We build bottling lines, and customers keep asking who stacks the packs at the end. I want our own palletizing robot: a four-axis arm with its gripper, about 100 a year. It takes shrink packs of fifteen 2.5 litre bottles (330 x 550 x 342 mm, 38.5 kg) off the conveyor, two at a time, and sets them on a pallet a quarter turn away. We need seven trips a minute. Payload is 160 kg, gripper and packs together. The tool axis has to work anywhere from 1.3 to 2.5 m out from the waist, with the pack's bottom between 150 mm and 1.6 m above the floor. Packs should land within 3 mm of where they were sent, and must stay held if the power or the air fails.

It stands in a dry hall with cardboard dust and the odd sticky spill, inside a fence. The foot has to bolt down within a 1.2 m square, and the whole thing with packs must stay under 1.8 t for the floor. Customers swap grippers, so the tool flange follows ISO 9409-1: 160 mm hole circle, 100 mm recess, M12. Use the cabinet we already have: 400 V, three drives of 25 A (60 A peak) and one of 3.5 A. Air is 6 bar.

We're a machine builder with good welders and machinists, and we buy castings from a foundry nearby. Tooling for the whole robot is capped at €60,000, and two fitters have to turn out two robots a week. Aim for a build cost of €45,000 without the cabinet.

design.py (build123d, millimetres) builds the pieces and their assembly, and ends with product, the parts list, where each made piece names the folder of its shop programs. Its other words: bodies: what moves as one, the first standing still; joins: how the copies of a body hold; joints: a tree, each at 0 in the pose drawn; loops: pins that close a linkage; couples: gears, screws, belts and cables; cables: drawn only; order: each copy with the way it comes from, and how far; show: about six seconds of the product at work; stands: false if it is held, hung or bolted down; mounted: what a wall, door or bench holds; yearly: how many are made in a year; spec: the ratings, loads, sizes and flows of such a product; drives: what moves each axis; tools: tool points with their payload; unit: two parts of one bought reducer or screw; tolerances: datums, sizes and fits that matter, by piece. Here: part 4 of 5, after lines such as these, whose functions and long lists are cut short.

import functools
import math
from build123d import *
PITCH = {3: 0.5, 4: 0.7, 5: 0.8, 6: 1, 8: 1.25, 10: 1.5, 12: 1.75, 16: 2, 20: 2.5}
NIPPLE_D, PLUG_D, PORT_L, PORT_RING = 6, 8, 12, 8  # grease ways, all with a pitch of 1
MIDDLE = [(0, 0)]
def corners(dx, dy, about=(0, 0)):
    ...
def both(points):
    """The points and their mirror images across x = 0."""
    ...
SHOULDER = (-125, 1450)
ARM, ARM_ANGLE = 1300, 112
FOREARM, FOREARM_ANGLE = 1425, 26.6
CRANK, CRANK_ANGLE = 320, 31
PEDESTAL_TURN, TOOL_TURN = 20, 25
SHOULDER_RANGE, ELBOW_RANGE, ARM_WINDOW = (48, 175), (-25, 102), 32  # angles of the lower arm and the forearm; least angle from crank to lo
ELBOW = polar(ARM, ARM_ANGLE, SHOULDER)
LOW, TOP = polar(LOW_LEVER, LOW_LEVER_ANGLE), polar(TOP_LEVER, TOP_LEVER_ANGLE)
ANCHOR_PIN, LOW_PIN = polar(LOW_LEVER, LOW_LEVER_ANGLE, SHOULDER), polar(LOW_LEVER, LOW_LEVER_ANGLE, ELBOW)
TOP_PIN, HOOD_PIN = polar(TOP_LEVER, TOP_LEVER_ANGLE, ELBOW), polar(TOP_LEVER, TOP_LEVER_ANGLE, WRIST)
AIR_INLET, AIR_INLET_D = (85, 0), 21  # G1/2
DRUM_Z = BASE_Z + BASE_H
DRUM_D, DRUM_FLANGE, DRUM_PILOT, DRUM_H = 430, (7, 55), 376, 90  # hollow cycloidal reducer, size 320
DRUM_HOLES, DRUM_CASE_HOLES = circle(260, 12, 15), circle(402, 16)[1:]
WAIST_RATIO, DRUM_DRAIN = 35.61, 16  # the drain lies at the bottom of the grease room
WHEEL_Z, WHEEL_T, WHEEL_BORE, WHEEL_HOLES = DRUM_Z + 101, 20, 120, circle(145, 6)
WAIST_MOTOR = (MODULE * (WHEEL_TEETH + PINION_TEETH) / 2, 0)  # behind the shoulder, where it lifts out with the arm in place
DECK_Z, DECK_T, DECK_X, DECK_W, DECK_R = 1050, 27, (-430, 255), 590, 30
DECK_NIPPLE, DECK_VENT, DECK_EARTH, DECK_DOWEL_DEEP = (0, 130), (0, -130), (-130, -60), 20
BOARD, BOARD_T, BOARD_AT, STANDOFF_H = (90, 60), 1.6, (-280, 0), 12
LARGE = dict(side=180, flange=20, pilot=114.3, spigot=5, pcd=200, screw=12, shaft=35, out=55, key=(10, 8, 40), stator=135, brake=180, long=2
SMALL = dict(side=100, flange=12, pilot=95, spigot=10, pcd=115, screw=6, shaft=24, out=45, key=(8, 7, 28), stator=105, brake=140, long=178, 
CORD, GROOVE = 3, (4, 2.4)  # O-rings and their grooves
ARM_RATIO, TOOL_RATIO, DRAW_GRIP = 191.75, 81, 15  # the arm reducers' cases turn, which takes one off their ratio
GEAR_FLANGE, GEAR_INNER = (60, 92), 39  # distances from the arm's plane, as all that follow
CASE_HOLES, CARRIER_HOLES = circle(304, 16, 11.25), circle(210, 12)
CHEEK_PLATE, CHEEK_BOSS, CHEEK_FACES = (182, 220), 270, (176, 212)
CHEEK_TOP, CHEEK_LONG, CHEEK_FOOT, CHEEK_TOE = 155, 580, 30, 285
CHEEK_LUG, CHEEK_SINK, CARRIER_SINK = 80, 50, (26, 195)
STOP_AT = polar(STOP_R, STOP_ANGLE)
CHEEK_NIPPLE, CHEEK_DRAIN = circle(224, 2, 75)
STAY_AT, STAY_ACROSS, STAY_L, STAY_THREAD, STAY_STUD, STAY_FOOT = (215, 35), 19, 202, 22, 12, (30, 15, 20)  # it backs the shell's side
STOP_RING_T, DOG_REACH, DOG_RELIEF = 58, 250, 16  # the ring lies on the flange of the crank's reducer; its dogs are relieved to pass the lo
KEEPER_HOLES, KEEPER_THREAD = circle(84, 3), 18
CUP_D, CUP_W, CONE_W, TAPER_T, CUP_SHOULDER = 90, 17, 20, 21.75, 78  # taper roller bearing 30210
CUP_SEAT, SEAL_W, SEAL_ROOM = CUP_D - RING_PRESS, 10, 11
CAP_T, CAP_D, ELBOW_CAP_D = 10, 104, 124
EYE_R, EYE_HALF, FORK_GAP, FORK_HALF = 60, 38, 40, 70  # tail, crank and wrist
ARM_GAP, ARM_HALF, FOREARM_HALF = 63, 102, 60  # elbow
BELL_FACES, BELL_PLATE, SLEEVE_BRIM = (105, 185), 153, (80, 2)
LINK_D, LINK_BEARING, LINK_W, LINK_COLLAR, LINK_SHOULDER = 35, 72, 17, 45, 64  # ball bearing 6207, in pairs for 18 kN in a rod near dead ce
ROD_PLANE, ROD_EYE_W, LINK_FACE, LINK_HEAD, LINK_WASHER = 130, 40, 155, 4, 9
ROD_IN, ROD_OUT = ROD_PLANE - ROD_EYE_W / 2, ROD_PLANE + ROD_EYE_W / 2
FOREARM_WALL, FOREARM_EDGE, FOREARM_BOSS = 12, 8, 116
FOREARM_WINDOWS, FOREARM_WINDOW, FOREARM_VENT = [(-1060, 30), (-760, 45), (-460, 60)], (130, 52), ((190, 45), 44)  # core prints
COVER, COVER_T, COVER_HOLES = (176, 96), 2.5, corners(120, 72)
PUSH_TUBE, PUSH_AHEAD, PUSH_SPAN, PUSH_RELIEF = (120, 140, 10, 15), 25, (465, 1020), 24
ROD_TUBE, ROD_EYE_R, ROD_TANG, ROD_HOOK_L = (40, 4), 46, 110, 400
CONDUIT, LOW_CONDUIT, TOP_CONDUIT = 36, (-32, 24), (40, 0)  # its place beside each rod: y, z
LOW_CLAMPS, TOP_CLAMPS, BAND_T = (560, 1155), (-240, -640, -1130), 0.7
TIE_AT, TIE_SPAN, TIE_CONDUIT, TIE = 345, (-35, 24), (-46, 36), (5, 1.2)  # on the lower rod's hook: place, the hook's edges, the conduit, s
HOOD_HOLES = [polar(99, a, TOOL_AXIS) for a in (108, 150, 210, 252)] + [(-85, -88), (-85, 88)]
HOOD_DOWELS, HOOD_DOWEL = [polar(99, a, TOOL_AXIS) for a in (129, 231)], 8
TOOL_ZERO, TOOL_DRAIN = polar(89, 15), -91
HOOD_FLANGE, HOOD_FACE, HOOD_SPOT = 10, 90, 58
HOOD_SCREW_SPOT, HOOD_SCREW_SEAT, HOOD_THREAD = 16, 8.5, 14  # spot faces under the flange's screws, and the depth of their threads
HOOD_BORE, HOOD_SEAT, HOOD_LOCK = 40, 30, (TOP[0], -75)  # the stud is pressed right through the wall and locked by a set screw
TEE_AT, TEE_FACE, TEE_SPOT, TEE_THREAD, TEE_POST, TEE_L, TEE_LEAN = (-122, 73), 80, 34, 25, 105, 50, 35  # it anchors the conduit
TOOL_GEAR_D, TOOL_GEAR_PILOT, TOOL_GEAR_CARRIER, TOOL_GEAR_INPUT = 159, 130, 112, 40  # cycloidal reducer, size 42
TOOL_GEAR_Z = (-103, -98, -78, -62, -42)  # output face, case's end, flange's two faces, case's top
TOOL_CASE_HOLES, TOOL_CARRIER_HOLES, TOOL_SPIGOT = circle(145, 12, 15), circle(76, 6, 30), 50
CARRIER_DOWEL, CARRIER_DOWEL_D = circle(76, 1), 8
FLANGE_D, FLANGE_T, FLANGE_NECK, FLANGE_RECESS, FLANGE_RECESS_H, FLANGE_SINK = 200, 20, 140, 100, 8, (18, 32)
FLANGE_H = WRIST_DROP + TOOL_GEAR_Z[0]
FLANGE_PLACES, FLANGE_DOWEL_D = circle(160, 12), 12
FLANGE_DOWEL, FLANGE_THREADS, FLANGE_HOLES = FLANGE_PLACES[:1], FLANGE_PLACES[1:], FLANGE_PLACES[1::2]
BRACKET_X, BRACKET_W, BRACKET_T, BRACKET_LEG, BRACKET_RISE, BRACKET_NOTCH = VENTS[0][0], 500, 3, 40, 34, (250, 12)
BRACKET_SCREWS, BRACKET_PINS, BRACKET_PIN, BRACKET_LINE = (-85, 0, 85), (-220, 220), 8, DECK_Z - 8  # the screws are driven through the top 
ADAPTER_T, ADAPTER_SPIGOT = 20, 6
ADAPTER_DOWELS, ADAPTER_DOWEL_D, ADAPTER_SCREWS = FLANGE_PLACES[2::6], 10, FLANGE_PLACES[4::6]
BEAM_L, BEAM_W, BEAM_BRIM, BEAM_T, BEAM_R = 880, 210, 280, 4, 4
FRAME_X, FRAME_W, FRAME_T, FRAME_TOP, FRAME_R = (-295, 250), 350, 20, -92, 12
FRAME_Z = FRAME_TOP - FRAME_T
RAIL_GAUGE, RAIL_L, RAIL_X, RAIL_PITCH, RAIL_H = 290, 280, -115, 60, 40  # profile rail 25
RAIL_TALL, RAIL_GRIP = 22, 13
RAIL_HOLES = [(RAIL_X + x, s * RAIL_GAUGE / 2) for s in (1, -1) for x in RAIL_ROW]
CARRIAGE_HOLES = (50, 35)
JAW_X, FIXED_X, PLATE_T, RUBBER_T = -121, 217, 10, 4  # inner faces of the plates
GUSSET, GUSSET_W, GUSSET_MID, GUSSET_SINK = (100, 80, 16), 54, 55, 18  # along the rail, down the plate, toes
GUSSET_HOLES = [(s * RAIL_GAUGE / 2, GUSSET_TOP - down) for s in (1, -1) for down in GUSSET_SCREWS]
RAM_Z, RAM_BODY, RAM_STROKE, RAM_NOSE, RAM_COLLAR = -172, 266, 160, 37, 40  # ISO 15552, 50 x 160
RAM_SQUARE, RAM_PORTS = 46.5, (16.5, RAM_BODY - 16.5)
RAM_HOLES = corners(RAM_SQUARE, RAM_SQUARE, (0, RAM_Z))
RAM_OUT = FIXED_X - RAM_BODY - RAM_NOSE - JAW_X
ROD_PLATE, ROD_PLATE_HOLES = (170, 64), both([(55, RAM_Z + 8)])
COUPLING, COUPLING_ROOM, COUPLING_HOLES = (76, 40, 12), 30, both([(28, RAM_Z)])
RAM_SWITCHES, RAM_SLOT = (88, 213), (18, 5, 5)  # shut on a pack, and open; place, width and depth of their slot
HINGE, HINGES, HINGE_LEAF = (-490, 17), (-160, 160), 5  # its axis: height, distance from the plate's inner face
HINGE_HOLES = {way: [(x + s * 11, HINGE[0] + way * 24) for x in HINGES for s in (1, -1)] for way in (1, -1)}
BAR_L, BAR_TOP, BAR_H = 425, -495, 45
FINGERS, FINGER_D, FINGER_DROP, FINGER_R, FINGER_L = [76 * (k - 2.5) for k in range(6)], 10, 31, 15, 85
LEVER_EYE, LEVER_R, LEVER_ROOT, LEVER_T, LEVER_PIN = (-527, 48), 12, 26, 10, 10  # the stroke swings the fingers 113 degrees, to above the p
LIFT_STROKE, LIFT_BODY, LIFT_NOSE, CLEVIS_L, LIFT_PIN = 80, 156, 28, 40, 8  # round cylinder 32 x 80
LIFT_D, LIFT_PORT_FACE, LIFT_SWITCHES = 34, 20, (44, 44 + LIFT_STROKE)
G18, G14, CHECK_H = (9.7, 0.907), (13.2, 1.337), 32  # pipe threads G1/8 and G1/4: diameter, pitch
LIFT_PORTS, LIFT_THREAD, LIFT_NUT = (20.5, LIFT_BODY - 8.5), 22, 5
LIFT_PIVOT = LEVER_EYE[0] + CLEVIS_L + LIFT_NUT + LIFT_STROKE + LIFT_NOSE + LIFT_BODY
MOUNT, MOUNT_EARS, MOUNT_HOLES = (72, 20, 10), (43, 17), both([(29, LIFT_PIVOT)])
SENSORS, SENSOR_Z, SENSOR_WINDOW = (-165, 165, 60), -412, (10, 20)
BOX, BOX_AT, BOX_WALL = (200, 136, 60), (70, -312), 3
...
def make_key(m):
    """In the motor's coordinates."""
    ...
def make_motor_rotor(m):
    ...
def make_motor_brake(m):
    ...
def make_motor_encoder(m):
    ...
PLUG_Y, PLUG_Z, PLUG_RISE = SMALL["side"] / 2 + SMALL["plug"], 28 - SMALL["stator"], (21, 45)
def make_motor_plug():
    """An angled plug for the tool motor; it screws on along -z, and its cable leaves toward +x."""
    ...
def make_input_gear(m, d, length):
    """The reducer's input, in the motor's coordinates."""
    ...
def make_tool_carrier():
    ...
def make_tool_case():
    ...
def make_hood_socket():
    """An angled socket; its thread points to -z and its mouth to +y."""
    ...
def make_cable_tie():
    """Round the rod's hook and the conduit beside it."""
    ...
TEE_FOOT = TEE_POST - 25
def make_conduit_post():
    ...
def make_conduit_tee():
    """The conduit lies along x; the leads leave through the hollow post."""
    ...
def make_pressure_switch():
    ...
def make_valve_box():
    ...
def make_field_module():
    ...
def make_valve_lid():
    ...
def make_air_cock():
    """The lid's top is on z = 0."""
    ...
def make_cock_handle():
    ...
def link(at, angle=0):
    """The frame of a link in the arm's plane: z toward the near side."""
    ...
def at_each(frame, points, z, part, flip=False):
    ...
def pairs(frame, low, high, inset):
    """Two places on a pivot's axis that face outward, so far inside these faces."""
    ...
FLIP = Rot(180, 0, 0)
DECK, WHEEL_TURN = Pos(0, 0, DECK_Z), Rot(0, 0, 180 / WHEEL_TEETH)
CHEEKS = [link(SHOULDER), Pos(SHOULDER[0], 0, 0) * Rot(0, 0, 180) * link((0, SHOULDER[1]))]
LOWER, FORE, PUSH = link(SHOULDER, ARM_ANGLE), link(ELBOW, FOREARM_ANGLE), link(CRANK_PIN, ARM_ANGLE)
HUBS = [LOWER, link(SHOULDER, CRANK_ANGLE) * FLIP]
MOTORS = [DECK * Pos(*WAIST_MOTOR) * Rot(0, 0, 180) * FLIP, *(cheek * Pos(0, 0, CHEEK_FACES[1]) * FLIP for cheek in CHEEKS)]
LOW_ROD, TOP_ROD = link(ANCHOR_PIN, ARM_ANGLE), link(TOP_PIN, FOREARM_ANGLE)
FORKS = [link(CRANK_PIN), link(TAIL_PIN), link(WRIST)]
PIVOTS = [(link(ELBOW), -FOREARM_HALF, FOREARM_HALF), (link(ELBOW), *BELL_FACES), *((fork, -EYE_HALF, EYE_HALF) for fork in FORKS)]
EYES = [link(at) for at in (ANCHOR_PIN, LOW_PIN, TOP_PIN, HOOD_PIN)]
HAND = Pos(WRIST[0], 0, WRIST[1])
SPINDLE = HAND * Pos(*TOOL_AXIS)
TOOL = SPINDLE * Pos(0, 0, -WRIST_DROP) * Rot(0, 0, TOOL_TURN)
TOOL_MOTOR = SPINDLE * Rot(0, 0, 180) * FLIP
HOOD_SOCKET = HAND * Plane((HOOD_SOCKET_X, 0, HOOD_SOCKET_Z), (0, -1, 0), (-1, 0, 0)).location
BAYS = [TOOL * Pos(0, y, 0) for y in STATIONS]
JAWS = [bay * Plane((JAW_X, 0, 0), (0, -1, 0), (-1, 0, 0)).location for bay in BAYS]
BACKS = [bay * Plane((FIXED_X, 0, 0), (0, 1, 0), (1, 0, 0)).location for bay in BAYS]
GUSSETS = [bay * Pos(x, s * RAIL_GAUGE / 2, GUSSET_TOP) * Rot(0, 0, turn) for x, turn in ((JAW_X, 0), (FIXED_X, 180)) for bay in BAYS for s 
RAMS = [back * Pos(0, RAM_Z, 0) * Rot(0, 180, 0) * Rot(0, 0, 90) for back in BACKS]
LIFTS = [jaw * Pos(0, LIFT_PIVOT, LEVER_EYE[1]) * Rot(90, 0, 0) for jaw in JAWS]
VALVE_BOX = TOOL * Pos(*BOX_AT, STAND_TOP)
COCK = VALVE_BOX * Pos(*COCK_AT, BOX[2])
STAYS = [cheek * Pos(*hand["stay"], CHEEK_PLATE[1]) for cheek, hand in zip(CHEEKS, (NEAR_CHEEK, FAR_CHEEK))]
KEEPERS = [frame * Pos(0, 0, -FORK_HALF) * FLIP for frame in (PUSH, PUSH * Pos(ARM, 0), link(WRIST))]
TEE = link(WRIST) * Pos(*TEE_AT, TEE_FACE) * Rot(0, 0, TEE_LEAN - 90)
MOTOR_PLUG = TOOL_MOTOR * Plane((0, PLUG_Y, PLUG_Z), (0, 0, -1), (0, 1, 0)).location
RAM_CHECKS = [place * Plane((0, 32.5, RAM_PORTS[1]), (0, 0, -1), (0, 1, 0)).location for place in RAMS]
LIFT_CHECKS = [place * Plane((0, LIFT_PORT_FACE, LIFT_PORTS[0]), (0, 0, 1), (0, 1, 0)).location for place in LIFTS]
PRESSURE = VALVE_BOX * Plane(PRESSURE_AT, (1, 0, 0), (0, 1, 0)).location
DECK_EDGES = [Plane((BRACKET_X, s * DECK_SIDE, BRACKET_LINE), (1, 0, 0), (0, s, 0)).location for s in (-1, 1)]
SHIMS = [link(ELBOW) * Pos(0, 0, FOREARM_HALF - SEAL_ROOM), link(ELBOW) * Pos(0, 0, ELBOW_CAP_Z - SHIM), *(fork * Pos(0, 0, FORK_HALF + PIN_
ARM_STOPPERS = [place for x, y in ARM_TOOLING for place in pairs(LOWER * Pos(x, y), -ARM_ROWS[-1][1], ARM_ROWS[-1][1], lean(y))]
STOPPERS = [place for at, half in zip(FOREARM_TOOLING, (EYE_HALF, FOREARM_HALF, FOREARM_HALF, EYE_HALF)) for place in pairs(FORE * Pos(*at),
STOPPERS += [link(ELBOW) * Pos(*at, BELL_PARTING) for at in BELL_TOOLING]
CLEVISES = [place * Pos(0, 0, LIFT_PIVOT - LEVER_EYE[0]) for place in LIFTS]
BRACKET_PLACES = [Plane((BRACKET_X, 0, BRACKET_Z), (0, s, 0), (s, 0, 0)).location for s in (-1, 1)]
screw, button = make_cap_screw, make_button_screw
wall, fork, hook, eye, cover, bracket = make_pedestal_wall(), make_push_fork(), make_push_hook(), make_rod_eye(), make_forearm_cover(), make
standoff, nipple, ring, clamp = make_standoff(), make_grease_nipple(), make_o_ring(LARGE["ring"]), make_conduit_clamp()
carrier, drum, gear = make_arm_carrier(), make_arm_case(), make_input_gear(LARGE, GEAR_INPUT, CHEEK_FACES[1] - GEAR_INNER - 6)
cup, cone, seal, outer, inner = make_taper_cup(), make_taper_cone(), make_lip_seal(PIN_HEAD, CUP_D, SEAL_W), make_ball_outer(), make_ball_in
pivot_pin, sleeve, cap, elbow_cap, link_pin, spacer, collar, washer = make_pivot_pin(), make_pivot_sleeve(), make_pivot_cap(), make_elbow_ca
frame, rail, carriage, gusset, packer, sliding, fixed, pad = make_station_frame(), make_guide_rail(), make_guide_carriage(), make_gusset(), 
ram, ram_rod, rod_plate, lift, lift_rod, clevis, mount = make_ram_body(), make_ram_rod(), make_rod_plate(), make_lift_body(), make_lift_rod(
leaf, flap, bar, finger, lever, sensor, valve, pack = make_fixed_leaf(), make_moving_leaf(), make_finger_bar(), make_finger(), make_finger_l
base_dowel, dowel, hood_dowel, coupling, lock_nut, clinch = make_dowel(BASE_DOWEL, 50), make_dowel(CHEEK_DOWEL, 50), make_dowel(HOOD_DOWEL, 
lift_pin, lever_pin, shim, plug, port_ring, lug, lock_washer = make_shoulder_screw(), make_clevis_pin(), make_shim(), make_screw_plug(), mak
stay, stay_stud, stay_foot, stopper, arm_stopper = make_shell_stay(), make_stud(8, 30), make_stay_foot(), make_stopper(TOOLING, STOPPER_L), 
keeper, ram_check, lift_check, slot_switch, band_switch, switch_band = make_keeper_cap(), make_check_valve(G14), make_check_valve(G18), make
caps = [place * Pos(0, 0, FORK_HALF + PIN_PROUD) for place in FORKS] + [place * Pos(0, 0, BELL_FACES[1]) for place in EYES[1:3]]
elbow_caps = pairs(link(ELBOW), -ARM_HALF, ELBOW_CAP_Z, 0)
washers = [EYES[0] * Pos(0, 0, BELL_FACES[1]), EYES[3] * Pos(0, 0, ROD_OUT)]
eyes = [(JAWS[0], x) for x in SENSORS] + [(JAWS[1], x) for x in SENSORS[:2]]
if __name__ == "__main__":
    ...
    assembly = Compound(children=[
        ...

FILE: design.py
        *[s for place in MOTORS for s in at_each(place, CHEEK_MOTOR_HOLES, -LARGE["flange"], screw(12, 35), True)],  # Motor screw
        CHEEKS[0] * make_near_cheek(),  # Near cheek-1
        CHEEKS[1] * make_far_cheek(),  # Far cheek-1
        *at_each(DECK, DECK_CHEEK_HOLES, CHEEK_FOOT, screw(16, 55)),  # Cheek screw
        *at_each(DECK, DECK_DOWELS, -DECK_DOWEL_DEEP, dowel),  # Cheek dowel
        *[place * carrier for place in CHEEKS],  # Arm carrier
        *[place * drum for place in HUBS],  # Arm case
        *[place * gear for place in MOTORS[1:]],  # Arm input gear
        *[place * Pos(0, 0, LARGE["out"] + DRAW_GRIP) * screw(12, 35) for place in MOTORS[1:]],  # Draw screw
        *[place * Pos(0, 0, CHEEK_FACES[0] - GROOVE[1] / 2) * ring for place in CHEEKS],  # Carrier ring
        *[s for place in CHEEKS for s in at_each(place, [CHEEK_NIPPLE, CHEEK_DRAIN], CHEEK_FACES[0] + GROOVE[1] / 2, port_ring)],  # Port ring
        *[s for place in CHEEKS for s in at_each(place, CARRIER_HOLES, CARRIER_SINK[1], screw(16, 45))],  # Carrier screw
        *at_each(HUBS[0], CASE_HOLES, GEAR_FLANGE[1], screw(12, 55)),  # Case screw
        HUBS[1] * Pos(0, 0, GEAR_FLANGE[1]) * make_stop_ring(),  # Stop ring-1
        *at_each(HUBS[1], CASE_HOLES, GEAR_FLANGE[1] + STOP_RING_T, screw(12, 110)),  # Ring screw
        CHEEKS[0] * Pos(*STOP_AT) * make_stop_bar(),  # Stop bar-1
        CHEEKS[0] * Pos(*STOP_AT) * make_stop_buffer(),  # Stop buffer-1
        *[place * screw(16, 55) for place in pairs(CHEEKS[0] * Pos(*STOP_AT), -BELL_FACES[1], BELL_FACES[1], 0)],  # Stop screw
        *[place * Pos(0, 0, 30 - STAY_STUD) * stay_stud for place in STAYS],  # Stay stud
        *[place * stay for place in STAYS],  # Shell stay
        *[place * Pos(0, 0, STAY_L) * stay_foot for place in STAYS],  # Stay foot
        Pos() * make_near_shell(),  # Near shell-1
        Pos() * make_far_shell(),  # Far shell-1
        Pos() * make_seam_strip(),  # Seam strip-1
        *at_each(SEAM_PLANES[-1].location, SEAM_HOLES, 0, button(4, 8)),  # Seam screw
        *[place * bracket for place in BRACKET_PLACES],  # Shell bracket
        *[edge * Pos(x, 0, BRACKET_T) * button(6, 16) for edge in DECK_EDGES for x in BRACKET_SCREWS],  # Bracket screw
        *[edge * Pos(x, 0, -DOWEL_DEEP) * make_dowel(BRACKET_PIN, 20) for edge in DECK_EDGES for x in BRACKET_PINS],  # Bracket pin
        LOWER * make_lower_arm(),  # Lower arm-1
        HUBS[1] * make_crank(),  # Crank-1
        FORE * make_forearm(),  # Forearm-1
        *at_each(FORE, FOREARM_WINDOWS, -FOREARM_HALF, cover, True),  # Forearm cover
        *at_each(FORE, FOREARM_COVER_HOLES, -FOREARM_HALF - COVER_T, button(6, 12), True),  # Cover screw
        link(ELBOW) * make_bell_crank(),  # Bell crank-1
        *[place * arm_stopper for place in ARM_STOPPERS],  # Arm plug
        *[place * stopper for place in STOPPERS],  # Hole plug
        FORE * Pos(*FOREARM_VENT[0], -EYE_HALF) * FLIP * make_stopper(FOREARM_VENT[1], FOREARM_WALL),  # Core plug-1
        PUSH * Pos(0, PUSH_AHEAD) * make_push_tube(),  # Push tube-1
        *[PUSH * Pos(ARM, 0, z) * fork for z in (FORK_GAP, -FORK_HALF)],  # Push fork
        *[PUSH * Pos(0, 0, z) * hook for z in (FORK_GAP, -FORK_HALF)],  # Push hook
        LOW_ROD * Pos(0, 0, ROD_IN) * make_rod_hook(),  # Rod hook-1
        *[place * Pos(0, 0, ROD_IN) * eye for place in (link(LOW_PIN, ARM_ANGLE + 180), link(TOP_PIN, FOREARM_ANGLE + 180), link(HOOD_PIN, FOREARM_ANGLE))],  # Rod eye

        LOW_ROD * Pos(ROD_HOOK_L, 0, ROD_PLANE) * Rot(0, 90, 0) * make_lower_rod(),  # Lower rod-1
        TOP_ROD * Pos(-ROD_TANG, 0, ROD_PLANE) * Rot(0, -90, 0) * make_upper_rod(),  # Upper rod-1
        *[rod * Plane((x, 0, ROD_PLANE), (0, *beside), (1, 0, 0)).location * clamp for rod, row, beside in ((LOW_ROD, LOW_CLAMPS, LOW_CONDUIT), (TOP_ROD, TOP_CLAMPS, TOP_CONDUIT)) for x in row],  # Conduit clamp
        LOW_ROD * Plane((TIE_AT, 0, ROD_PLANE), (0, 1, 0), (1, 0, 0)).location * make_cable_tie(),  # Cable tie-1
        *[place * cup for pivot in PIVOTS for place in pairs(*pivot, SEAL_ROOM + TAPER_T)],  # Bearing cup
        *[place * cone for pivot in PIVOTS for place in pairs(*pivot, SEAL_ROOM + TAPER_T)],  # Bearing cone
        *[place * seal for pivot in PIVOTS for place in pairs(*pivot, SEAL_W)],  # Pivot seal
        link(ELBOW) * Pos(0, 0, -ARM_HALF) * make_elbow_pin(),  # Elbow pin-1
        link(ELBOW) * Pos(0, 0, FOREARM_HALF - SEAL_ROOM) * make_elbow_sleeve(),  # Elbow sleeve-1
        link(ELBOW) * Pos(0, 0, BELL_FACES[1] - SEAL_ROOM) * make_elbow_collar(),  # Elbow collar-1
        *[place * elbow_cap for place in elbow_caps],  # Elbow cap
        *[place * Pos(0, 0, -FORK_HALF) * pivot_pin for place in FORKS],  # Pivot pin
        *[place * Pos(0, 0, FORK_HALF - FORK_SLEEVE) * sleeve for place in FORKS],  # Pivot sleeve
        *[place * shim for place in SHIMS],  # Shim ring
        *[place * cap for place in caps],  # Pivot cap
        *[place * keeper for place in KEEPERS],  # Keeper cap
        *[s for place in KEEPERS for s in at_each(place, KEEPER_HOLES, CAP_T, screw(8, 25))],  # Keeper screw
        *[place * Pos(0, 0, CAP_T) * make_sunk_screw(35) for place in caps + KEEPERS + elbow_caps],  # Cap screw
        *[place * Pos(0, 0, z) * outer for place in EYES for z in (ROD_OUT - LINK_W, ROD_IN)],  # Eye outer ring
        *[place * Pos(0, 0, z) * inner for place in EYES for z in (ROD_OUT - LINK_W, ROD_IN)],  # Eye inner ring
        *[place * Pos(0, 0, ROD_IN + LINK_W) * spacer for place in EYES],  # Link spacer
        *[place * Pos(0, 0, ROD_IN - LINK_HEAD) * link_pin for place in EYES[:3]],  # Link pin
        *[place * Pos(0, 0, ROD_OUT) * collar for place in EYES[:3]],  # Link ring
        EYES[3] * Pos(0, 0, HOOD_FACE) * make_hood_stud(),  # Hood stud-1
        *[place * washer for place in washers],  # Link washer
        washers[0] * Pos(0, 0, LINK_WASHER) * make_sunk_screw(35),  # Anchor screw-1
        washers[1] * Pos(0, 0, LINK_WASHER) * make_sunk_screw(35),  # Stud screw-1
        HAND * Pos(*HOOD_LOCK, TOP[1] + STUD_SEAT + 20) * make_set_screw(),  # Stud lock screw-1
        TEE * make_conduit_post(),  # Conduit post-1
        TEE * make_conduit_tee(),  # Conduit tee-1
        HAND * make_wrist_housing(),  # Wrist housing-1
        HAND * make_wrist_hood(),  # Wrist hood-1
        *at_each(HAND, HOOD_HOLES, HOOD_SCREW_SEAT, screw(8, 20)),  # Hood screw
        *at_each(HAND, HOOD_DOWELS, -HOOD_FLANGE, hood_dowel),  # Hood dowel
        HOOD_SOCKET * make_hood_socket(),  # Hood socket-1
        TOOL_MOTOR * make_motor_case(SMALL),  # Tool motor case-1
        TOOL_MOTOR * make_motor_rotor(SMALL),  # Tool motor rotor-1
        TOOL_MOTOR * make_motor_brake(SMALL),  # Tool motor brake-1
        TOOL_MOTOR * make_motor_encoder(SMALL),  # Tool motor encoder-1
        TOOL_MOTOR * make_key(SMALL),  # Tool motor key-1
        TOOL_MOTOR * Pos(0, 0, SMALL["ring_at"]) * make_o_ring(SMALL["ring"]),  # Tool motor ring-1
        MOTOR_PLUG * make_motor_plug(),  # Motor plug-1
        *at_each(HAND, HOUSING_MOTOR_HOLES, SMALL["flange"], screw(6, 25)),  # Tool motor screw
        SPINDLE * make_tool_case(),  # Tool case-1
        SPINDLE * Pos(0, 0, TOOL_GEAR_Z[3] - GROOVE[1] / 2) * make_o_ring(TOOL_GEAR_PILOT),  # Tool ring-1
        SPINDLE * Rot(0, 0, TOOL_TURN) * make_tool_carrier(),  # Tool carrier-1
        TOOL_MOTOR * make_input_gear(SMALL, TOOL_GEAR_INPUT, 82),  # Tool input gear-1
        TOOL_MOTOR * Pos(0, 0, SMALL["out"] + DRAW_GRIP) * screw(8, 30),  # Tool draw screw-1
        *at_each(SPINDLE, TOOL_CASE_HOLES, TOOL_GEAR_Z[2], screw(6, 30), True),  # Tool case screw
        TOOL * make_tool_flange(),  # Tool flange-1
        TOOL * Pos(*CARRIER_DOWEL[0], FLANGE_H - DOWEL_DEEP) * make_dowel(CARRIER_DOWEL_D, 20),  # Carrier dowel-1
        *at_each(TOOL, TOOL_CARRIER_HOLES, FLANGE_SINK[1], screw(10, 40), True),  # Flange screw
        TOOL * Pos(*FLANGE_DOWEL[0], -ADAPTER_T) * make_dowel(FLANGE_DOWEL_D, 40),  # Flange dowel-1
        TOOL * make_adapter(),  # Adapter-1
        TOOL * make_gripper_beam(),  # Gripper beam-1
        TOOL * Pos(0, 0, DOUBLER_Z) * make_beam_doubler(),  # Beam doubler-1
        *at_each(TOOL, ADAPTER_DOWELS, DOWEL_DEEP - ADAPTER_T - 22, make_dowel(ADAPTER_DOWEL_D, 24)),  # Adapter dowel
        *at_each(TOOL, ADAPTER_SCREWS, DOUBLER_Z, screw(8, 30), True),  # Adapter screw
        *at_each(TOOL, FLANGE_HOLES, DOUBLER_Z, screw(12, 50), True),  # Gripper screw
        *[bay * Pos(0, 0, FRAME_Z) * frame for bay in BAYS],  # Station frame
        *at_each(TOOL, BEAM_FOOT_HOLES, FRAME_TOP + BEAM_T, screw(8, 16)),  # Beam screw
        *[bay * Pos(RAIL_X, s * RAIL_GAUGE / 2, FRAME_Z) * FLIP * rail for bay in BAYS for s in (1, -1)],  # Guide rail
        *[place * Pos(GUSSET_MID, 0, RAIL_H) * FLIP * carriage for place in GUSSETS[:4]],  # Guide carriage
        *[s for bay in BAYS for s in at_each(bay, RAIL_HOLES, FRAME_Z - RAIL_GRIP, screw(6, 25), True)],  # Rail screw
        *[place * gusset for place in GUSSETS],  # Gusset
        *[place * Pos(GUSSET_MID, 0, 0) * packer for place in GUSSETS[4:]],  # Gusset spacer
        *[s for place in GUSSETS[:4] for s in at_each(place, GUSSET_TOP_HOLES, -GUSSET_SINK, screw(6, 25), True)],  # Carriage screw
        *[s for place in GUSSETS[4:] for s in at_each(place, GUSSET_TOP_HOLES, -GUSSET_SINK, screw(6, 70), True)],  # Spacer screw
        *[jaw * sliding for jaw in JAWS],  # Sliding plate
        *[back * fixed for back in BACKS],  # Fixed plate
        *[place * Pos(0, 0, -RUBBER_T) * pad for place in JAWS + BACKS],  # Clamp pad
        *[s for place in JAWS + BACKS for s in at_each(place, GUSSET_HOLES, PLATE_T, button(8, 25))],  # Plate screw
        *[place * ram for place in RAMS],  # Clamp cylinder
        *[place * Pos(0, 0, RAM_OUT) * ram_rod for place in RAMS],  # Clamp rod
        *[s for back in BACKS for s in at_each(back, RAM_HOLES, PLATE_T, button(8, 25))],  # Cylinder screw
        *[jaw * Pos(0, 0, PLATE_T) * rod_plate for jaw in JAWS],  # Rod plate
        *[s for jaw in JAWS for s in at_each(jaw, ROD_PLATE_HOLES, 2 * PLATE_T, screw(6, 20))],  # Rod plate screw
        *[jaw * Pos(0, RAM_Z) * coupling for jaw in JAWS],  # Rod coupling
        *[s for jaw in JAWS for s in at_each(jaw, COUPLING_HOLES, 2 * PLATE_T + COUPLING[2], screw(6, 20))],  # Coupling screw
        *[place * ram_check for place in RAM_CHECKS],  # Clamp check valve
        *[place * Pos(RAM_SLOT[0], 31 - RAM_SLOT[2] / 2, z) * slot_switch for place in RAMS for z in RAM_SWITCHES],  # Clamp switch
        *[jaw * Pos(0, LIFT_PIVOT + MOUNT[1] / 2, PLATE_T) * Rot(90, 0, 0) * mount for jaw in JAWS],  # Cylinder mount
        *[s for jaw in JAWS for s in at_each(jaw, MOUNT_HOLES, PLATE_T + MOUNT[2], screw(6, 20))],  # Mount screw
        *[place * Rot(0, 90, 0) * Pos(0, 0, -MOUNT_EARS[1] / 2) * lift_pin for place in LIFTS],  # Pivot screw
        *[place * lift for place in LIFTS],  # Finger cylinder
        *[place * lift_check for place in LIFT_CHECKS],  # Finger check valve
        *[place * Pos(0, 0, z) * switch_band for place in LIFTS for z in LIFT_SWITCHES],  # Switch band
        *[place * Pos(0, 0, z) * band_switch for place in LIFTS for z in LIFT_SWITCHES],  # Finger switch
        *[place * Pos(0, 0, LIFT_STROKE) * lift_rod for place in LIFTS],  # Finger rod
        *[place * Pos(0, 0, -CLEVIS_L - LIFT_NUT) * lock_nut for place in CLEVISES],  # Clevis nut
        *[place * clevis for place in CLEVISES],  # Clevis
        *[place * lever_pin for place in CLEVISES],  # Clevis pin
        *[jaw * Pos(x, *HINGE) * leaf for jaw in JAWS for x in HINGES],  # Fixed leaf
        *[jaw * Pos(x, *HINGE) * flap for jaw in JAWS for x in HINGES],  # Moving leaf
        *[s for jaw in JAWS for s in at_each(jaw, HINGE_HOLES[1], PLATE_T + HINGE_LEAF, button(5, 12))],  # Leaf screw
        *[s for jaw in JAWS for s in at_each(jaw, HINGE_HOLES[-1], PLATE_T + HINGE_LEAF, button(5, 12))],  # Bar screw
        *[jaw * bar for jaw in JAWS],  # Finger bar
        *[jaw * Pos(x, BAR_TOP - BAR_H, PLATE_T / 2) * finger for jaw in JAWS for x in FINGERS],  # Finger
        *[jaw * Pos(-LEVER_T / 2, *LEVER_EYE) * Rot(0, 90, 0) * lever for jaw in JAWS],  # Finger lever
        *[jaw * Pos(x, SENSOR_Z, PLATE_T) * sensor for jaw, x in eyes],  # Sensor
        *[s for jaw, x in eyes for s in at_each(jaw * Pos(x, SENSOR_Z), both([(11, 0)]), PLATE_T + 18, screw(3, 25))],  # Sensor screw
        TOOL * make_valve_stand(),  # Valve stand-1
        *[TOOL * Pos(x, y, z + STAND_T) * button(4, 8) for (x, y), z in zip(STAND_HOLES, (-ADAPTER_T, -ADAPTER_T, FRAME_TOP, FRAME_TOP))],  # Stand screw
        *at_each(TOOL, BOX_HOLES, STAND_TOP - STAND_T, clinch, True),  # Clinch nut
        VALVE_BOX * make_valve_box(),  # Valve box-1
        VALVE_BOX * make_valve_lid(),  # Valve lid-1
        COCK * make_air_cock(),  # Air cock-1
        COCK * make_nut(COCK_NECK, 20, COCK_NUT),  # Cock nut-1
        COCK * make_cock_handle(),  # Cock handle-1
        *at_each(VALVE_BOX, corners(*BOX_FEET), BOX_WALL, screw(4, 8)),  # Box screw
        VALVE_BOX * make_field_module(),  # Field module-1
        PRESSURE * make_pressure_switch(),  # Pressure switch-1
        *at_each(VALVE_BOX, FIELD_HOLES, BOX_WALL + FIELD[2], screw(4, 40)),  # Module screw
        *at_each(VALVE_BOX, BOX_POSTS, BOX[2], screw(4, 12)),  # Lid screw
        *at_each(TOOL, VALVES, -ADAPTER_T, valve),  # Valve
        *at_each(TOOL, VALVE_HOLES, 45 - ADAPTER_T, screw(4, 50)),  # Valve screw
        *[bay * Pos((JAW_X + FIXED_X) / 2, 0, BAR_TOP - BAR_H - FINGER_DROP + FINGER_D / 2) * pack for bay in BAYS],  # Bottle pack
    ])


# ================================================================ product
def n(name, first=1, last=None):
    """Names of copies."""
    return [f"{name}-{k}" for k in range(first, (last or first) + 1)]


def nth(name, k, each=1):
    """The k-th batch of copies."""
    return n(name, each * (k - 1) + 1, each * k)


def spot(frame, *point):
    return [round(v, 3) for v in (frame * Pos(*point)).position]


def way(frame, *along):
    return [round(v, 5) for v in (frame * Pos(*along)).position - frame.position]


def bought(what, material, finish, grams, **more):
    return {"bought": what, "material": material, "finish": finish, "grams": grams, **more}


def threads(d, points, z0, z1, male=False, pitch=None):
    return [{"male": male, "d": d, "pitch": pitch or PITCH[d], "from": [x, y, z0], "to": [x, y, z1]} for x, y in points]


def side_thread(size, start, end, male=False):
    """A thread of (diameter, pitch) along y."""
    return [{"male": male, "d": size[0], "pitch": size[1], "from": list(start), "to": [start[0], end, start[2]]}]


def hinge(name, on, moves, frame, limits=None, **more):
    return {"name": name, "type": "hinge", "on": on, "moves": moves, "at": spot(frame, 0, 0, 0), "axis": way(frame, 0, 0, 1), **({"range": limits} if limits else {}), **more}


def loop(a, b, frame):
    return {"between": [a, b], "at": spot(frame, 0, 0, 0), "axis": way(frame, 0, 0, 1)}


def put(copies, side=None, travel=100, **more):
    return {"put": copies, **({"from": side, "travel": travel} if side else {}), **more}


def group(name, steps, side, travel):
    return [{"group": name, "steps": steps}, put(["@" + name], side, travel)]


def cable(d, finish, *legs):
    """Each leg is a body, a frame and points in that frame."""
    points = [(body, Vector(spot(frame, *p))) for body, frame, *run in legs for p in run]
    line = [p for _, p in points]
    ways = [(line[1] - line[0]).normalized(), *(heading(*three) for three in zip(line, line[1:], line[2:])), (line[-1] - line[-2]).normalized()]
    return {"d": d, "finish": finish, "through": [[body, list(p), [round(v, 3) for v in w]] for (body, p), w in zip(points, ways)]}


UP, DOWN, NEAR, FAR = [0, 0, 1], [0, 0, -1], [0, -1, 0], [0, 1, 0]
WHITE, BLACK, BLUE, PALE, GREY = "#f2f2ef paint", "black paint", "#1668c8 paint", "#bcc8c8 paint", "#6f8196 paint"
IRON, STEEL, ALLOY, LIGHT, STAINLESS = "ductile iron", "mild steel S235", "alloy steel 42CrMo4", "aluminium 6061-T6", "stainless steel 304"
CAST_LIGHT, GEAR_STEEL, STRONG_STEEL = "aluminium A356", "case-hardening steel 16MnCr5", "structural steel S355"
LARGE_MOTOR = "AC servo motor 180 frame, 400 V 7.5 kW at 3000 rpm, 35 N m at standstill with 25 A, 80 N m peak, 4500 rpm at most, with 24 V brake and absolute encoder"
SMALL_MOTOR = "AC servo motor 100 frame, 400 V 1.5 kW 4.9 N m, 4500 rpm at most, with 24 V brake and absolute encoder"
WAIST_REDUCER, ARM_REDUCER, TOOL_REDUCER = "hollow cycloidal reducer size 320, 35.61:1", "cycloidal reducer size 500, 192.75:1", "cycloidal reducer size 42, 81:1"
TAPER, GUIDE = "taper roller bearing 30210, 50 x 90 x 21.75", "profile rail and carriage 25, long, 280 long, 32.7 kN, pitching moment 570 N m"
BALL = "deep groove ball bearing 6207-2RS, 35 x 72 x 17, 15.3 kN static"
RAM, LIFT = "ISO air cylinder 50 x 160, magnetic piston, 1178 N at 6 bar", "round air cylinder 32 x 80, magnetic piston, 482 N at 6 bar"
CLEVIS = "rod clevis ISO 8140, M10x1.25, with its pin and spring clip"
BUTT, VALVE_CASE = "stainless butt hinge 40 x 66, pin 6", "junction box 200 x 136 x 60 with air regulator, gauge and four glands"
SWIVEL = "swivel conduit tee for 36 conduit, on a hollow post M25 x 1.5, 80 long"
HAND_VALVE = "3/2 hand valve for a panel, push-in 10, 10 bar, with its nut and handle"
CLAMP_TRAVEL = RAM_STROKE - RAM_OUT
# The screws of reducers, motors and cheeks are class 12.9, and all but the earth screws go in with thread locker
STANDARD = {
    "ISO4762 M3x6": ["Board screw"], "ISO4762 M3x25": ["Sensor screw"], "ISO4762 M4x8": ["Box screw"], "ISO4762 M4x10": ["Socket screw"], "ISO4762 M4x12": ["Lid screw"],
    "ISO4762 M4x40": ["Module screw"], "ISO4762 M4x50": ["Valve screw"], "ISO4762 M6x70": ["Spacer screw"],
    "ISO4762 M6x10": ["Earth screw"], "ISO4762 M6x20": ["Rod plate screw", "Mount screw", "Coupling screw"], "ISO4762 M6x25": ["Tool motor screw", "Rail screw", "Carriage screw"], "ISO4762 M6x30": ["Tool case screw"],
    "ISO4762 M8x16": ["Beam screw"], "ISO4762 M8x20": ["Hood screw"], "ISO4762 M8x25": ["Keeper screw"], "ISO4762 M8x30": ["Wheel screw", "Tool draw screw", "Adapter screw"], "ISO4762 M10x40": ["Flange screw"],
    "ISO4762 M12x35": ["Motor screw", "Draw screw"], "ISO4762 M12x50": ["Gripper screw"], "ISO4762 M12x55": ["Case screw"], "ISO4762 M12x100": ["Deck screw"], "ISO4762 M12x110": ["Ring screw"],
    "ISO4762 M16x45": ["Carrier screw"], "ISO4762 M16x55": ["Cheek screw", "Stop screw"], "ISO4762 M16x60": ["Waist screw"], "ISO4762 M20x50": ["Base screw"],
    "ISO7380 M4x8": ["Seam screw", "Stand screw"], "ISO7380 M5x12": ["Leaf screw", "Bar screw"], "ISO7380 M6x12": ["Hatch screw", "Cover screw"],
    "ISO7380 M6x16": ["Bracket screw"], "ISO7380 M8x25": ["Plate screw", "Cylinder screw"],
    "ISO10642 M12x35": ["Cap screw", "Anchor screw", "Shaft screw", "Stud screw"], "ISO4026 M8x20": ["Stud lock screw"], "ROD M8x30": ["Stay stud"],
    "ISO4035 M10x1.25": ["Clevis nut"], "CLINCH M4": ["Clinch nut"],
    "ISO2338 16x50": ["Base dowel"], "ISO2338 12x50": ["Cheek dowel"], "ISO2338 12x40": ["Flange dowel"], "ISO2338 10x24": ["Adapter dowel"], "ISO2338 8x20": ["Hood dowel", "Carrier dowel", "Bracket pin"],
    "ORING 8x3": ["Port ring"], "ORING 130x3": ["Tool ring"], "ORING 122x3": ["Motor ring", "Carrier ring"], "ORING 380x3": ["Deck ring"], "ORING 90x3": ["Tool motor ring"],
}
MADE = [
    (STEEL, BLACK, "Pedestal foot", "Pedestal wall", "Pedestal top", "Pedestal pad", "Connector plate", "Hatch", "Gripper beam", "Beam doubler", "Valve stand"),
    (STEEL, WHITE, "Forearm cover", "Push tube", "Push fork", "Push hook", "Rod hook", "Rod eye", "Lower rod", "Upper rod", "Link washer", "Tool flange"),
    (STEEL, "zinc steel", "Seam strip", "Shell bracket", "Cable sleeve", "Link spacer", "Link ring"), (STEEL, "steel", "Pinion washer"), (STRONG_STEEL, BLACK, "Stop ring"),
    (IRON, BLACK, "Base"), (IRON, GREY, "Deck", "Near cheek", "Far cheek"), (IRON, WHITE, "Lower arm", "Crank", "Bell crank", "Wrist housing", "Wrist hood"),
    (CAST_LIGHT, WHITE, "Forearm"), (GEAR_STEEL, "steel", "Waist wheel", "Waist pinion"),
    (ALLOY, "steel", "Elbow pin", "Elbow sleeve", "Elbow collar", "Pivot pin", "Pivot sleeve", "Link pin", "Hood stud", "Stop bar"),
    (LIGHT, BLUE, "Elbow cap", "Pivot cap", "Keeper cap"), (LIGHT, PALE, "Sliding plate", "Fixed plate"), (LIGHT, BLACK, "Gusset", "Gusset spacer"),
    (LIGHT, "aluminium", "Adapter", "Station frame", "Rod plate", "Cylinder mount", "Shell stay"), (STAINLESS, "stainless steel", "Finger bar", "Finger", "Finger lever"),
    ("ABS", "#f2f2ef plastic", "Near shell", "Far shell"), ("rubber NBR", "black rubber", "Clamp pad"), ("TPU", "black rubber", "Stop buffer"), ("silicone", "black rubber", "Harness bush"), ("FR4", "green", "Battery board"),
]
PIECES = {
    **{name: {"folder": name.lower().replace(" ", "_"), "material": material, "finish": finish} for material, finish, *names in MADE for name in names},
    **{name: {"bought": size, **({"finish": "zinc steel"} if size.startswith(("ISO7380", "ISO10642")) or name == "Hood screw" else {})} for size, names in STANDARD.items() for name in names},
    "Motor case": bought(LARGE_MOTOR, "steel", BLACK, 14000),
    "Motor rotor": bought(LARGE_MOTOR, "steel", "steel", 6500, threads=threads(LARGE["draw"], MIDDLE, LARGE["out"], LARGE["out"] - 2 * LARGE["draw"])),
    "Motor brake": bought(LARGE_MOTOR, "steel", BLACK, 4500),
    "Motor encoder": bought(LARGE_MOTOR, "aluminium", BLACK, 500),
    "Motor key": bought("shaft key 10 x 8 x 40, DIN 6885", "steel C45", "steel", 24),
    "Tool motor case": bought(SMALL_MOTOR, "steel", BLACK, 3400, threads=side_thread((20, 1), (0, PLUG_Y, PLUG_Z), PLUG_Y - 10, True)),
    "Motor plug": bought("angled motor plug, keyed, 4 + 2 poles, 630 V 14 A, with screw ring", "zinc", "nickel", 80, threads=threads(20, MIDDLE, -10, 0, False, 1)),
    "Tool motor rotor": bought(SMALL_MOTOR, "steel", "steel", 1400, threads=threads(SMALL["draw"], MIDDLE, SMALL["out"], SMALL["out"] - 2 * SMALL["draw"])),
    "Tool motor brake": bought(SMALL_MOTOR, "steel", BLACK, 1000),
    "Tool motor encoder": bought(SMALL_MOTOR, "aluminium", "dark grey paint", 200),
    "Tool motor key": bought("shaft key 8 x 7 x 28, DIN 6885", "steel C45", "steel", 12),
    "Waist carrier": bought(WAIST_REDUCER, "steel", "blackened steel", 47000, threads=threads(16, DRUM_HOLES, 0, 30)),
    "Waist case": bought(WAIST_REDUCER, "steel", BLACK, 28000, threads=threads(12, DRUM_CASE_HOLES, DRUM_FLANGE[1], DRUM_FLANGE[1] - 26) + side_thread((PLUG_D, 1), (0, DRUM_D / 2, DRUM_DRAIN), DRUM_D / 2 - PORT_L)),
    "Waist input": bought(WAIST_REDUCER, "steel", "steel", 4000, threads=threads(8, WHEEL_HOLES, WHEEL_Z - DRUM_Z, DRUM_H + 1)),
    "Arm carrier": bought(ARM_REDUCER, "steel", "blackened steel", 40000, threads=threads(16, CARRIER_HOLES, CHEEK_FACES[0], CHEEK_FACES[0] - 30)),
    "Arm case": bought(ARM_REDUCER, "steel", "blackened steel", 15500),
    "Arm input gear": bought(ARM_REDUCER, "steel", "steel", 1700),
    "Tool carrier": bought(TOOL_REDUCER, "steel", "blackened steel", 3900, threads=threads(10, TOOL_CARRIER_HOLES, TOOL_GEAR_Z[0], TOOL_GEAR_Z[0] + 18)),
    "Tool case": bought(TOOL_REDUCER, "steel", WHITE, 2000, threads=side_thread((PLUG_D, 1), (0, TOOL_GEAR_PILOT / 2, TOOL_DRAIN), TOOL_GEAR_PILOT / 2 - 8)),
    "Tool input gear": bought(TOOL_REDUCER, "steel", "steel", 400),
    "Bearing cup": bought(TAPER, "bearing steel 100Cr6", "ground steel", 178),
    "Bearing cone": bought(TAPER, "bearing steel 100Cr6", "ground steel", 362),
    "Eye outer ring": bought(BALL, "bearing steel 100Cr6", "ground steel", 195),
    "Eye inner ring": bought(BALL, "bearing steel 100Cr6", "ground steel", 95),
    "Pivot seal": bought("rotary shaft seal 62 x 90 x 10, type A, nbr", "rubber NBR", "black rubber", 50),
    "Shim ring": bought("shim ring 50 x 62 x 1, steel, DIN 988", "steel", "steel", 8),
    "Sleeve seal": bought("rotary shaft seal 100 x 120 x 12, type A, nbr", "rubber NBR", "black rubber", 60),
    "Grease nipple": bought("cone grease nipple M6", "steel", "zinc steel", 3, threads=threads(6, MIDDLE, 0, -5.5, True)),
    "Screw plug": bought("taper screw plug DIN906 M8x1, steel, hexagon socket 4", "steel", "zinc steel", 2.5, threads=threads(PLUG_D, MIDDLE, 0, -8, True, 1)),
    "Hole plug": bought("rubber push-in plug for a 6.8 hole", "silicone", "#f2f2ef rubber", 0.2),
    "Arm plug": bought("rubber push-in plug for an 8.5 hole", "silicone", "#f2f2ef rubber", 0.3),
    "Core plug": bought("rubber push-in plug for a 44 hole", "silicone", "#f2f2ef rubber", 14),
    "Stay foot": bought("rubber buffer 30 x 15 on an M8 stud, 400 N", "rubber", "black rubber", 28, threads=threads(8, MIDDLE, 0, -STAY_FOOT[2], True)),
    "Earth lug": bought("tube cable lug, 6 mm2, for an M6 screw", "copper", "tin", 2),
    "Lock washer": bought("toothed lock washer 6.4 x 11 for an M6 earth screw", "spring steel", "zinc steel", 0.3),
    "Standoff": bought("brass board post M3 x 12 with stud", "brass", "brass", 2.5, threads=threads(3, MIDDLE, 0, -6, True) + threads(3, MIDDLE, STANDOFF_H, STANDOFF_H - 7)),
    "Base socket": bought("heavy-duty bulkhead socket size 24 B, keyed, modular: ten contacts 500 V 70 A and seventeen 16 A", "aluminium", "grey paint", 380),
    "Signal socket": bought("heavy-duty bulkhead socket size 16 B, keyed, 72 poles 50 V 10 A", "aluminium", "grey paint", 260),
    "Conduit post": bought(SWIVEL, "aluminium", WHITE, 85, threads=threads(TEE_THREAD, MIDDLE, 0, -14, True, 1.5)),
    "Conduit tee": bought(SWIVEL, "PA6", "black plastic", 35),
    "Cable tie": bought("cable tie 5 x 300", "PA6", "black plastic", 2, flexible=True),
    "Air inlet": bought("bulkhead air coupling G1/2 for 12 mm hose", "brass", "nickel", 90, threads=threads(AIR_INLET_D, MIDDLE, 0, -22, True, 1.814)),
    "Inlet nut": bought("lock nut G1/2", "brass", "nickel", 15, threads=threads(AIR_INLET_D, MIDDLE, 0, 6, False, 1.814)),
    "Hood socket": bought("angled circular socket M20, keyed, 12 poles 24 V 4 A", "zinc", WHITE, 90, threads=threads(20, MIDDLE, 0, -10, True, 1.5)),
    "Conduit clamp": bought("twin band clamp for 40 tube and 36 conduit", STAINLESS, "stainless steel", 18, flexible=True),
    "Guide rail": bought(GUIDE, "steel", "ground steel", 900),
    "Guide carriage": bought(GUIDE, "steel", "ground steel", 690, threads=threads(6, corners(*CARRIAGE_HOLES), RAIL_H, RAIL_H - 8)),
    "Clamp cylinder": bought(RAM, "aluminium", "aluminium", 1450, threads=threads(8, corners(RAM_SQUARE, RAM_SQUARE), 0, 16) + side_thread(G14, (0, 32.5, RAM_PORTS[1]), 22)),
    "Clamp rod": bought(RAM, "steel", "chrome", 750, threads=threads(16, MIDDLE, RAM_BODY + RAM_NOSE, RAM_BODY + RAM_NOSE + 32, True, 1.5)),
    "Rod coupling": bought("floating rod coupling with flange, M16 x 1.5, 1 mm and 2 degrees each way", "steel", "zinc steel", 340, threads=threads(16, MIDDLE, 0, 2 * PLATE_T + COUPLING[2] + 4, False, 1.5)),
    "Clamp check valve": bought("pilot-operated check valve G1/4, push-in 8, pilot 4, 10 bar", "brass", "nickel", 45, threads=threads(G14[0], MIDDLE, 0, -7, True, G14[1])),
    "Finger check valve": bought("pilot-operated check valve G1/8, push-in 8, pilot 4, 10 bar", "brass", "nickel", 28, threads=threads(G18[0], MIDDLE, 0, -7, True, G18[1])),
    "Clamp switch": bought("magnetic cylinder sensor, 24 V 10 mA, with its slot clip", "PA6", "black plastic", 2),
    "Finger switch": bought("magnetic cylinder sensor, 24 V 10 mA, with its band holder", "PA6", "black plastic", 3),
    "Switch band": bought("sensor band clamp for a 34 tube", STAINLESS, "stainless steel", 5, flexible=True),
    "Pressure switch": bought("pressure switch G1/8, set to 4.5 bar, 24 V 10 mA", "brass", "nickel", 60, threads=threads(G18[0], MIDDLE, 0, -7, True, G18[1])),
    "Finger cylinder": bought(LIFT, "stainless steel", "stainless steel", 340, threads=side_thread(G18, (0, LIFT_PORT_FACE, LIFT_PORTS[0]), LIFT_PORT_FACE - 8)),
    "Finger rod": bought(LIFT, "stainless steel", "chrome", 170, threads=threads(10, MIDDLE, LIFT_BODY + LIFT_NOSE, LIFT_BODY + LIFT_NOSE + LIFT_THREAD, True, 1.25)),
    "Clevis": bought(CLEVIS, "steel", "zinc steel", 75, threads=threads(10, MIDDLE, -CLEVIS_L, -20, False, 1.25)),
    "Clevis pin": bought(CLEVIS, "steel", "zinc steel", 17),
    "Pivot screw": bought("shoulder screw 8 x 30, M6, ISO 7379, 12.9", "steel", "blackened steel", 19, threads=threads(6, MIDDLE, -2.6, -11, True)),
    "Fixed leaf": bought(BUTT, STAINLESS, "stainless steel", 60),
    "Moving leaf": bought(BUTT, STAINLESS, "stainless steel", 50),
    "Sensor": bought("photoelectric sensor, diffuse, 24 V 30 mA", "ABS", "#d8dde0 plastic", 25),
    # The regulator and its gauge are bought apart and screwed into the box
    "Valve box": bought(VALVE_CASE, "ABS", "#cdd6ea plastic", 560, threads=threads(4, BOX_POSTS, BOX[2] - BOX_WALL, BOX[2] - 15) + side_thread(G18, PRESSURE_AT, PRESSURE_AT[1] - 8)),
    "Field module": bought("fieldbus terminal module, 16 inputs and 8 outputs, 24 V 1 A", "PC", "dark grey plastic", 140),
    "Valve lid": bought("lid for junction box 200 x 136", "ABS", "#cdd6ea plastic", 110),
    "Air cock": bought(HAND_VALVE, "aluminium", "aluminium", 90, threads=threads(COCK_NECK, MIDDLE, -BOX_WALL, 10, True, 1)),
    "Cock nut": bought(HAND_VALVE, "brass", "nickel", 5, threads=threads(COCK_NECK, MIDDLE, 0, COCK_NUT, False, 1)),
    "Cock handle": bought(HAND_VALVE, "PA6", "#d8304c plastic", 12),
    "Valve": bought("valve terminal: two 5/2 double solenoid valves G1/8, a lockable throttle in each exhaust, eight sensor inputs, 24 V 6 W", "aluminium", BLACK, 380),
    "Bottle pack": bought("fifteen full 2.5 litre bottles in shrink film", "PET", "#22283c plastic", 38500, prop=True),
}


def motor(k):
    return [f"Motor {part}-{k}" for part in ("case", "rotor", "brake", "encoder")]


def pivot_rings(k):
    return nth("Bearing cup", k, 2) + nth("Pivot seal", k, 2)


def fork_pin(k):
    return n("Pivot pin", k) + n("Pivot sleeve", k) + n("Shim ring", k + 2) + n("Pivot cap", k) + n("Keeper cap", k) + n("Cap screw", k) + n("Cap screw", k + 5) + nth("Keeper screw", k, 3) + nth("Bearing cone", k + 2, 2)


def eye_pin(k):
    return nth("Eye inner ring", k, 2) + n("Link spacer", k) + (n("Link pin", k) + n("Link ring", k) if k < 4 else n("Hood stud"))


STATION_SENSORS = {1: (1, 3), 2: (4, 5)}

BODIES = {
    "base": n("Pedestal foot"),
    "turret": [*n("Waist case"), *n("Deck ring"), *n("Deck"), *n("Deck screw", 1, len(DRUM_CASE_HOLES)), *n("Cable sleeve"), *n("Grease nipple", 1, 3), *n("Standoff", 1, 4), *n("Battery board"), *n("Board screw", 1, 4),
               *n("Motor case", 1, 3), *n("Motor brake", 1, 3), *n("Motor encoder", 1, 3), *n("Motor ring", 1, 3), *n("Motor screw", 1, 12), *n("Near cheek"), *n("Far cheek"), *n("Cheek screw", 1, 8), *n("Cheek dowel", 1, 4),
               *n("Arm carrier", 1, 2), *n("Carrier ring", 1, 2), *n("Carrier screw", 1, 24), *n("Stop bar"), *n("Stop buffer"), *n("Stop screw", 1, 2), *n("Near shell"), *n("Far shell"), *n("Seam strip"),
               *n("Seam screw", 1, 2), *n("Shell bracket", 1, 2), *n("Bracket screw", 1, 6), *n("Bracket pin", 1, 4), *eye_pin(1), *n("Link washer"), *n("Anchor screw"), *n("Harness bush"), *n("Earth lug", 2), *n("Lock washer", 2),
               *n("Earth screw", 2), *n("Screw plug", 1, 3), *n("Screw plug", 5), *n("Port ring", 1, 4), *n("Stay stud", 1, 2), *n("Shell stay", 1, 2), *n("Stay foot", 1, 2)],
    "waist input": [*n("Waist input"), *n("Waist wheel"), *n("Wheel screw", 1, 6)],
    "waist rotor": [*n("Motor rotor"), *n("Motor key"), *n("Waist pinion"), *n("Pinion washer"), *n("Shaft screw")],
    "shoulder rotor": [*n("Motor rotor", 2), *n("Motor key", 2), *n("Arm input gear"), *n("Draw screw")],
    "elbow rotor": [*n("Motor rotor", 3), *n("Motor key", 3), *n("Arm input gear", 2), *n("Draw screw", 2)],
    "lower arm": [*n("Lower arm"), *n("Arm case"), *nth("Case screw", 1, 16), *n("Elbow pin"), *n("Elbow sleeve"), *n("Elbow collar"), *n("Elbow cap", 1, 2), *n("Cap screw", 9, 10), *n("Bearing cone", 1, 4),
                  *n("Shim ring", 1, 2), *n("Arm plug", 1, 4)],
    "crank": [*n("Crank"), *n("Arm case", 2), *n("Stop ring"), *n("Ring screw", 1, 16), *pivot_rings(3)],
    "push rod": [*n("Push tube"), *n("Push fork", 1, 2), *n("Push hook", 1, 2), *fork_pin(1), *fork_pin(2)],
    "forearm": [*n("Forearm"), *n("Forearm cover", 1, 3), *n("Cover screw", 1, 12), *pivot_rings(1), *pivot_rings(4), *pivot_rings(5), *n("Hole plug", 1, 8), *n("Core plug")],
    "bell crank": [*n("Bell crank"), *pivot_rings(2), *eye_pin(2), *eye_pin(3), *n("Pivot cap", 4, 5), *n("Cap screw", 4, 5), *n("Hole plug", 9, 12)],
    "lower rod": [*n("Lower rod"), *n("Rod hook"), *n("Rod eye"), *n("Eye outer ring", 1, 4), *n("Conduit clamp", 1, 2), *n("Cable tie")],
    "upper rod": [*n("Upper rod"), *n("Rod eye", 2, 3), *n("Eye outer ring", 5, 8), *n("Conduit clamp", 3, 5)],
    "wrist": [*n("Wrist housing"), *n("Wrist hood"), *n("Hood screw", 1, 6), *n("Hood socket"), *fork_pin(3), *eye_pin(4), *n("Link washer", 2), *n("Stud screw"), *n("Tool motor case"), *n("Tool motor brake"),
              *n("Tool motor encoder"), *n("Tool motor screw", 1, 4), *n("Tool case"), *n("Tool case screw", 1, 12), *n("Tool ring"), *n("Hood dowel", 1, 2), *n("Screw plug", 4),
              *n("Grease nipple", 4), *n("Tool motor ring"), *n("Motor plug"), *n("Stud lock screw"), *n("Conduit post")],
    "tee": n("Conduit tee"),
    "tool rotor": [*n("Tool motor rotor"), *n("Tool motor key"), *n("Tool input gear"), *n("Tool draw screw")],
    "gripper": [*n("Tool carrier"), *n("Tool flange"), *n("Flange screw", 1, 6), *n("Flange dowel"), *n("Adapter"), *n("Gripper beam"), *n("Gripper screw", 1, 6), *n("Station frame", 1, 2), *n("Beam screw", 1, 8),
                *n("Guide rail", 1, 4), *n("Rail screw", 1, 20), *n("Gusset", 5, 8), *n("Gusset spacer", 1, 4), *n("Spacer screw", 1, 16), *n("Fixed plate", 1, 2), *n("Clamp pad", 3, 4), *n("Plate screw", 9, 16),
                *n("Clamp cylinder", 1, 2), *n("Cylinder screw", 1, 8), *n("Valve stand"), *n("Stand screw", 1, 4), *n("Valve box"), *n("Valve lid"), *n("Box screw", 1, 4), *n("Lid screw", 1, 4), *n("Valve", 1, 2),
                *n("Valve screw", 1, 4), *n("Field module"), *n("Module screw", 1, 2), *n("Clinch nut", 1, 6), *n("Carrier dowel"), *n("Beam doubler"), *n("Adapter dowel", 1, 2), *n("Adapter screw", 1, 2),
                *n("Clamp check valve", 1, 2), *n("Clamp switch", 1, 4), *n("Pressure switch"), *n("Air cock"), *n("Cock nut"), *n("Cock handle"),
                *n("Bottle pack", 1, 2)],
}
JOINTS = [
    hinge("waist", "base", "turret", Pos(0, 0, DRUM_Z), [-180 + PEDESTAL_TURN, 180 + PEDESTAL_TURN]),
    hinge("waist input", "turret", "waist input", Pos(0, 0, WHEEL_Z)),
    hinge("waist rotor", "turret", "waist rotor", Pos(*WAIST_MOTOR, DECK_Z)),
    # The controller also keeps 32 to 148 degrees between crank and lower arm, so each of these two ranges is used in full only with the other axis suitably set
    hinge("shoulder", "turret", "lower arm", link(SHOULDER), [a - ARM_ANGLE for a in SHOULDER_RANGE], after={"elbow": SHOULDER_RANGE[0] - ARM_WINDOW - CRANK_ANGLE}),
    hinge("shoulder rotor", "turret", "shoulder rotor", link(SHOULDER) * Pos(0, 0, CHEEK_FACES[1])),
    hinge("elbow", "turret", "crank", link(SHOULDER), [round(a - FOREARM_ANGLE, 1) for a in ELBOW_RANGE], after={"shoulder": round(ELBOW_RANGE[1] - FOREARM_ANGLE + CRANK_ANGLE + ARM_WINDOW - ARM_ANGLE)}),
    hinge("elbow rotor", "turret", "elbow rotor", link(SHOULDER) * Pos(0, 0, -CHEEK_FACES[1])),
    hinge("elbow pivot", "lower arm", "forearm", link(ELBOW)),
    hinge("crank pin", "crank", "push rod", FORKS[0]),
    hinge("bell pivot", "lower arm", "bell crank", link(ELBOW) * Pos(0, 0, sum(BELL_FACES) / 2)),
    hinge("anchor pin", "turret", "lower rod", EYES[0] * Pos(0, 0, ROD_PLANE)),
    hinge("top pin", "bell crank", "upper rod", EYES[2] * Pos(0, 0, ROD_PLANE)),
    hinge("wrist pivot", "forearm", "wrist", FORKS[2]),
    # The gripper's hose and cable each have a loop of over a metre, which winds round the flange through a full turn each way
    hinge("tool", "wrist", "gripper", SPINDLE * Pos(0, 0, TOOL_GEAR_Z[2]), [-360 - TOOL_TURN, 360 - TOOL_TURN]),
    hinge("tool rotor", "wrist", "tool rotor", SPINDLE),
    hinge("tee swivel", "wrist", "tee", TEE * Pos(0, 0, TEE_FOOT), slack=True),  # the conduit turns it as the forearm tilts
]
LOOPS = [loop("push rod", "forearm", FORKS[1]), loop("lower rod", "bell crank", EYES[1] * Pos(0, 0, ROD_PLANE)), loop("upper rod", "wrist", EYES[3] * Pos(0, 0, ROD_PLANE))]
# Rated: the reducer's rating, or the motor's torque through its gearing, less the losses, if that is lower. Peak: what the reducer bears when speeding up.
DRIVES = [
    {"joint": "waist", "by": motor(1)[:2], "rated": 3100, "peak": 7800, "speed": 140, "brake": True},
    {"joint": "shoulder", "by": motor(2)[:2], "rated": 4900, "peak": 12200, "speed": 136, "brake": True},
    {"joint": "elbow", "by": motor(3)[:2], "rated": 4900, "peak": 12200, "speed": 136, "brake": True},
    {"joint": "tool", "by": n("Tool motor case") + n("Tool motor rotor"), "rated": 320, "peak": 950, "speed": 305, "brake": True},
]
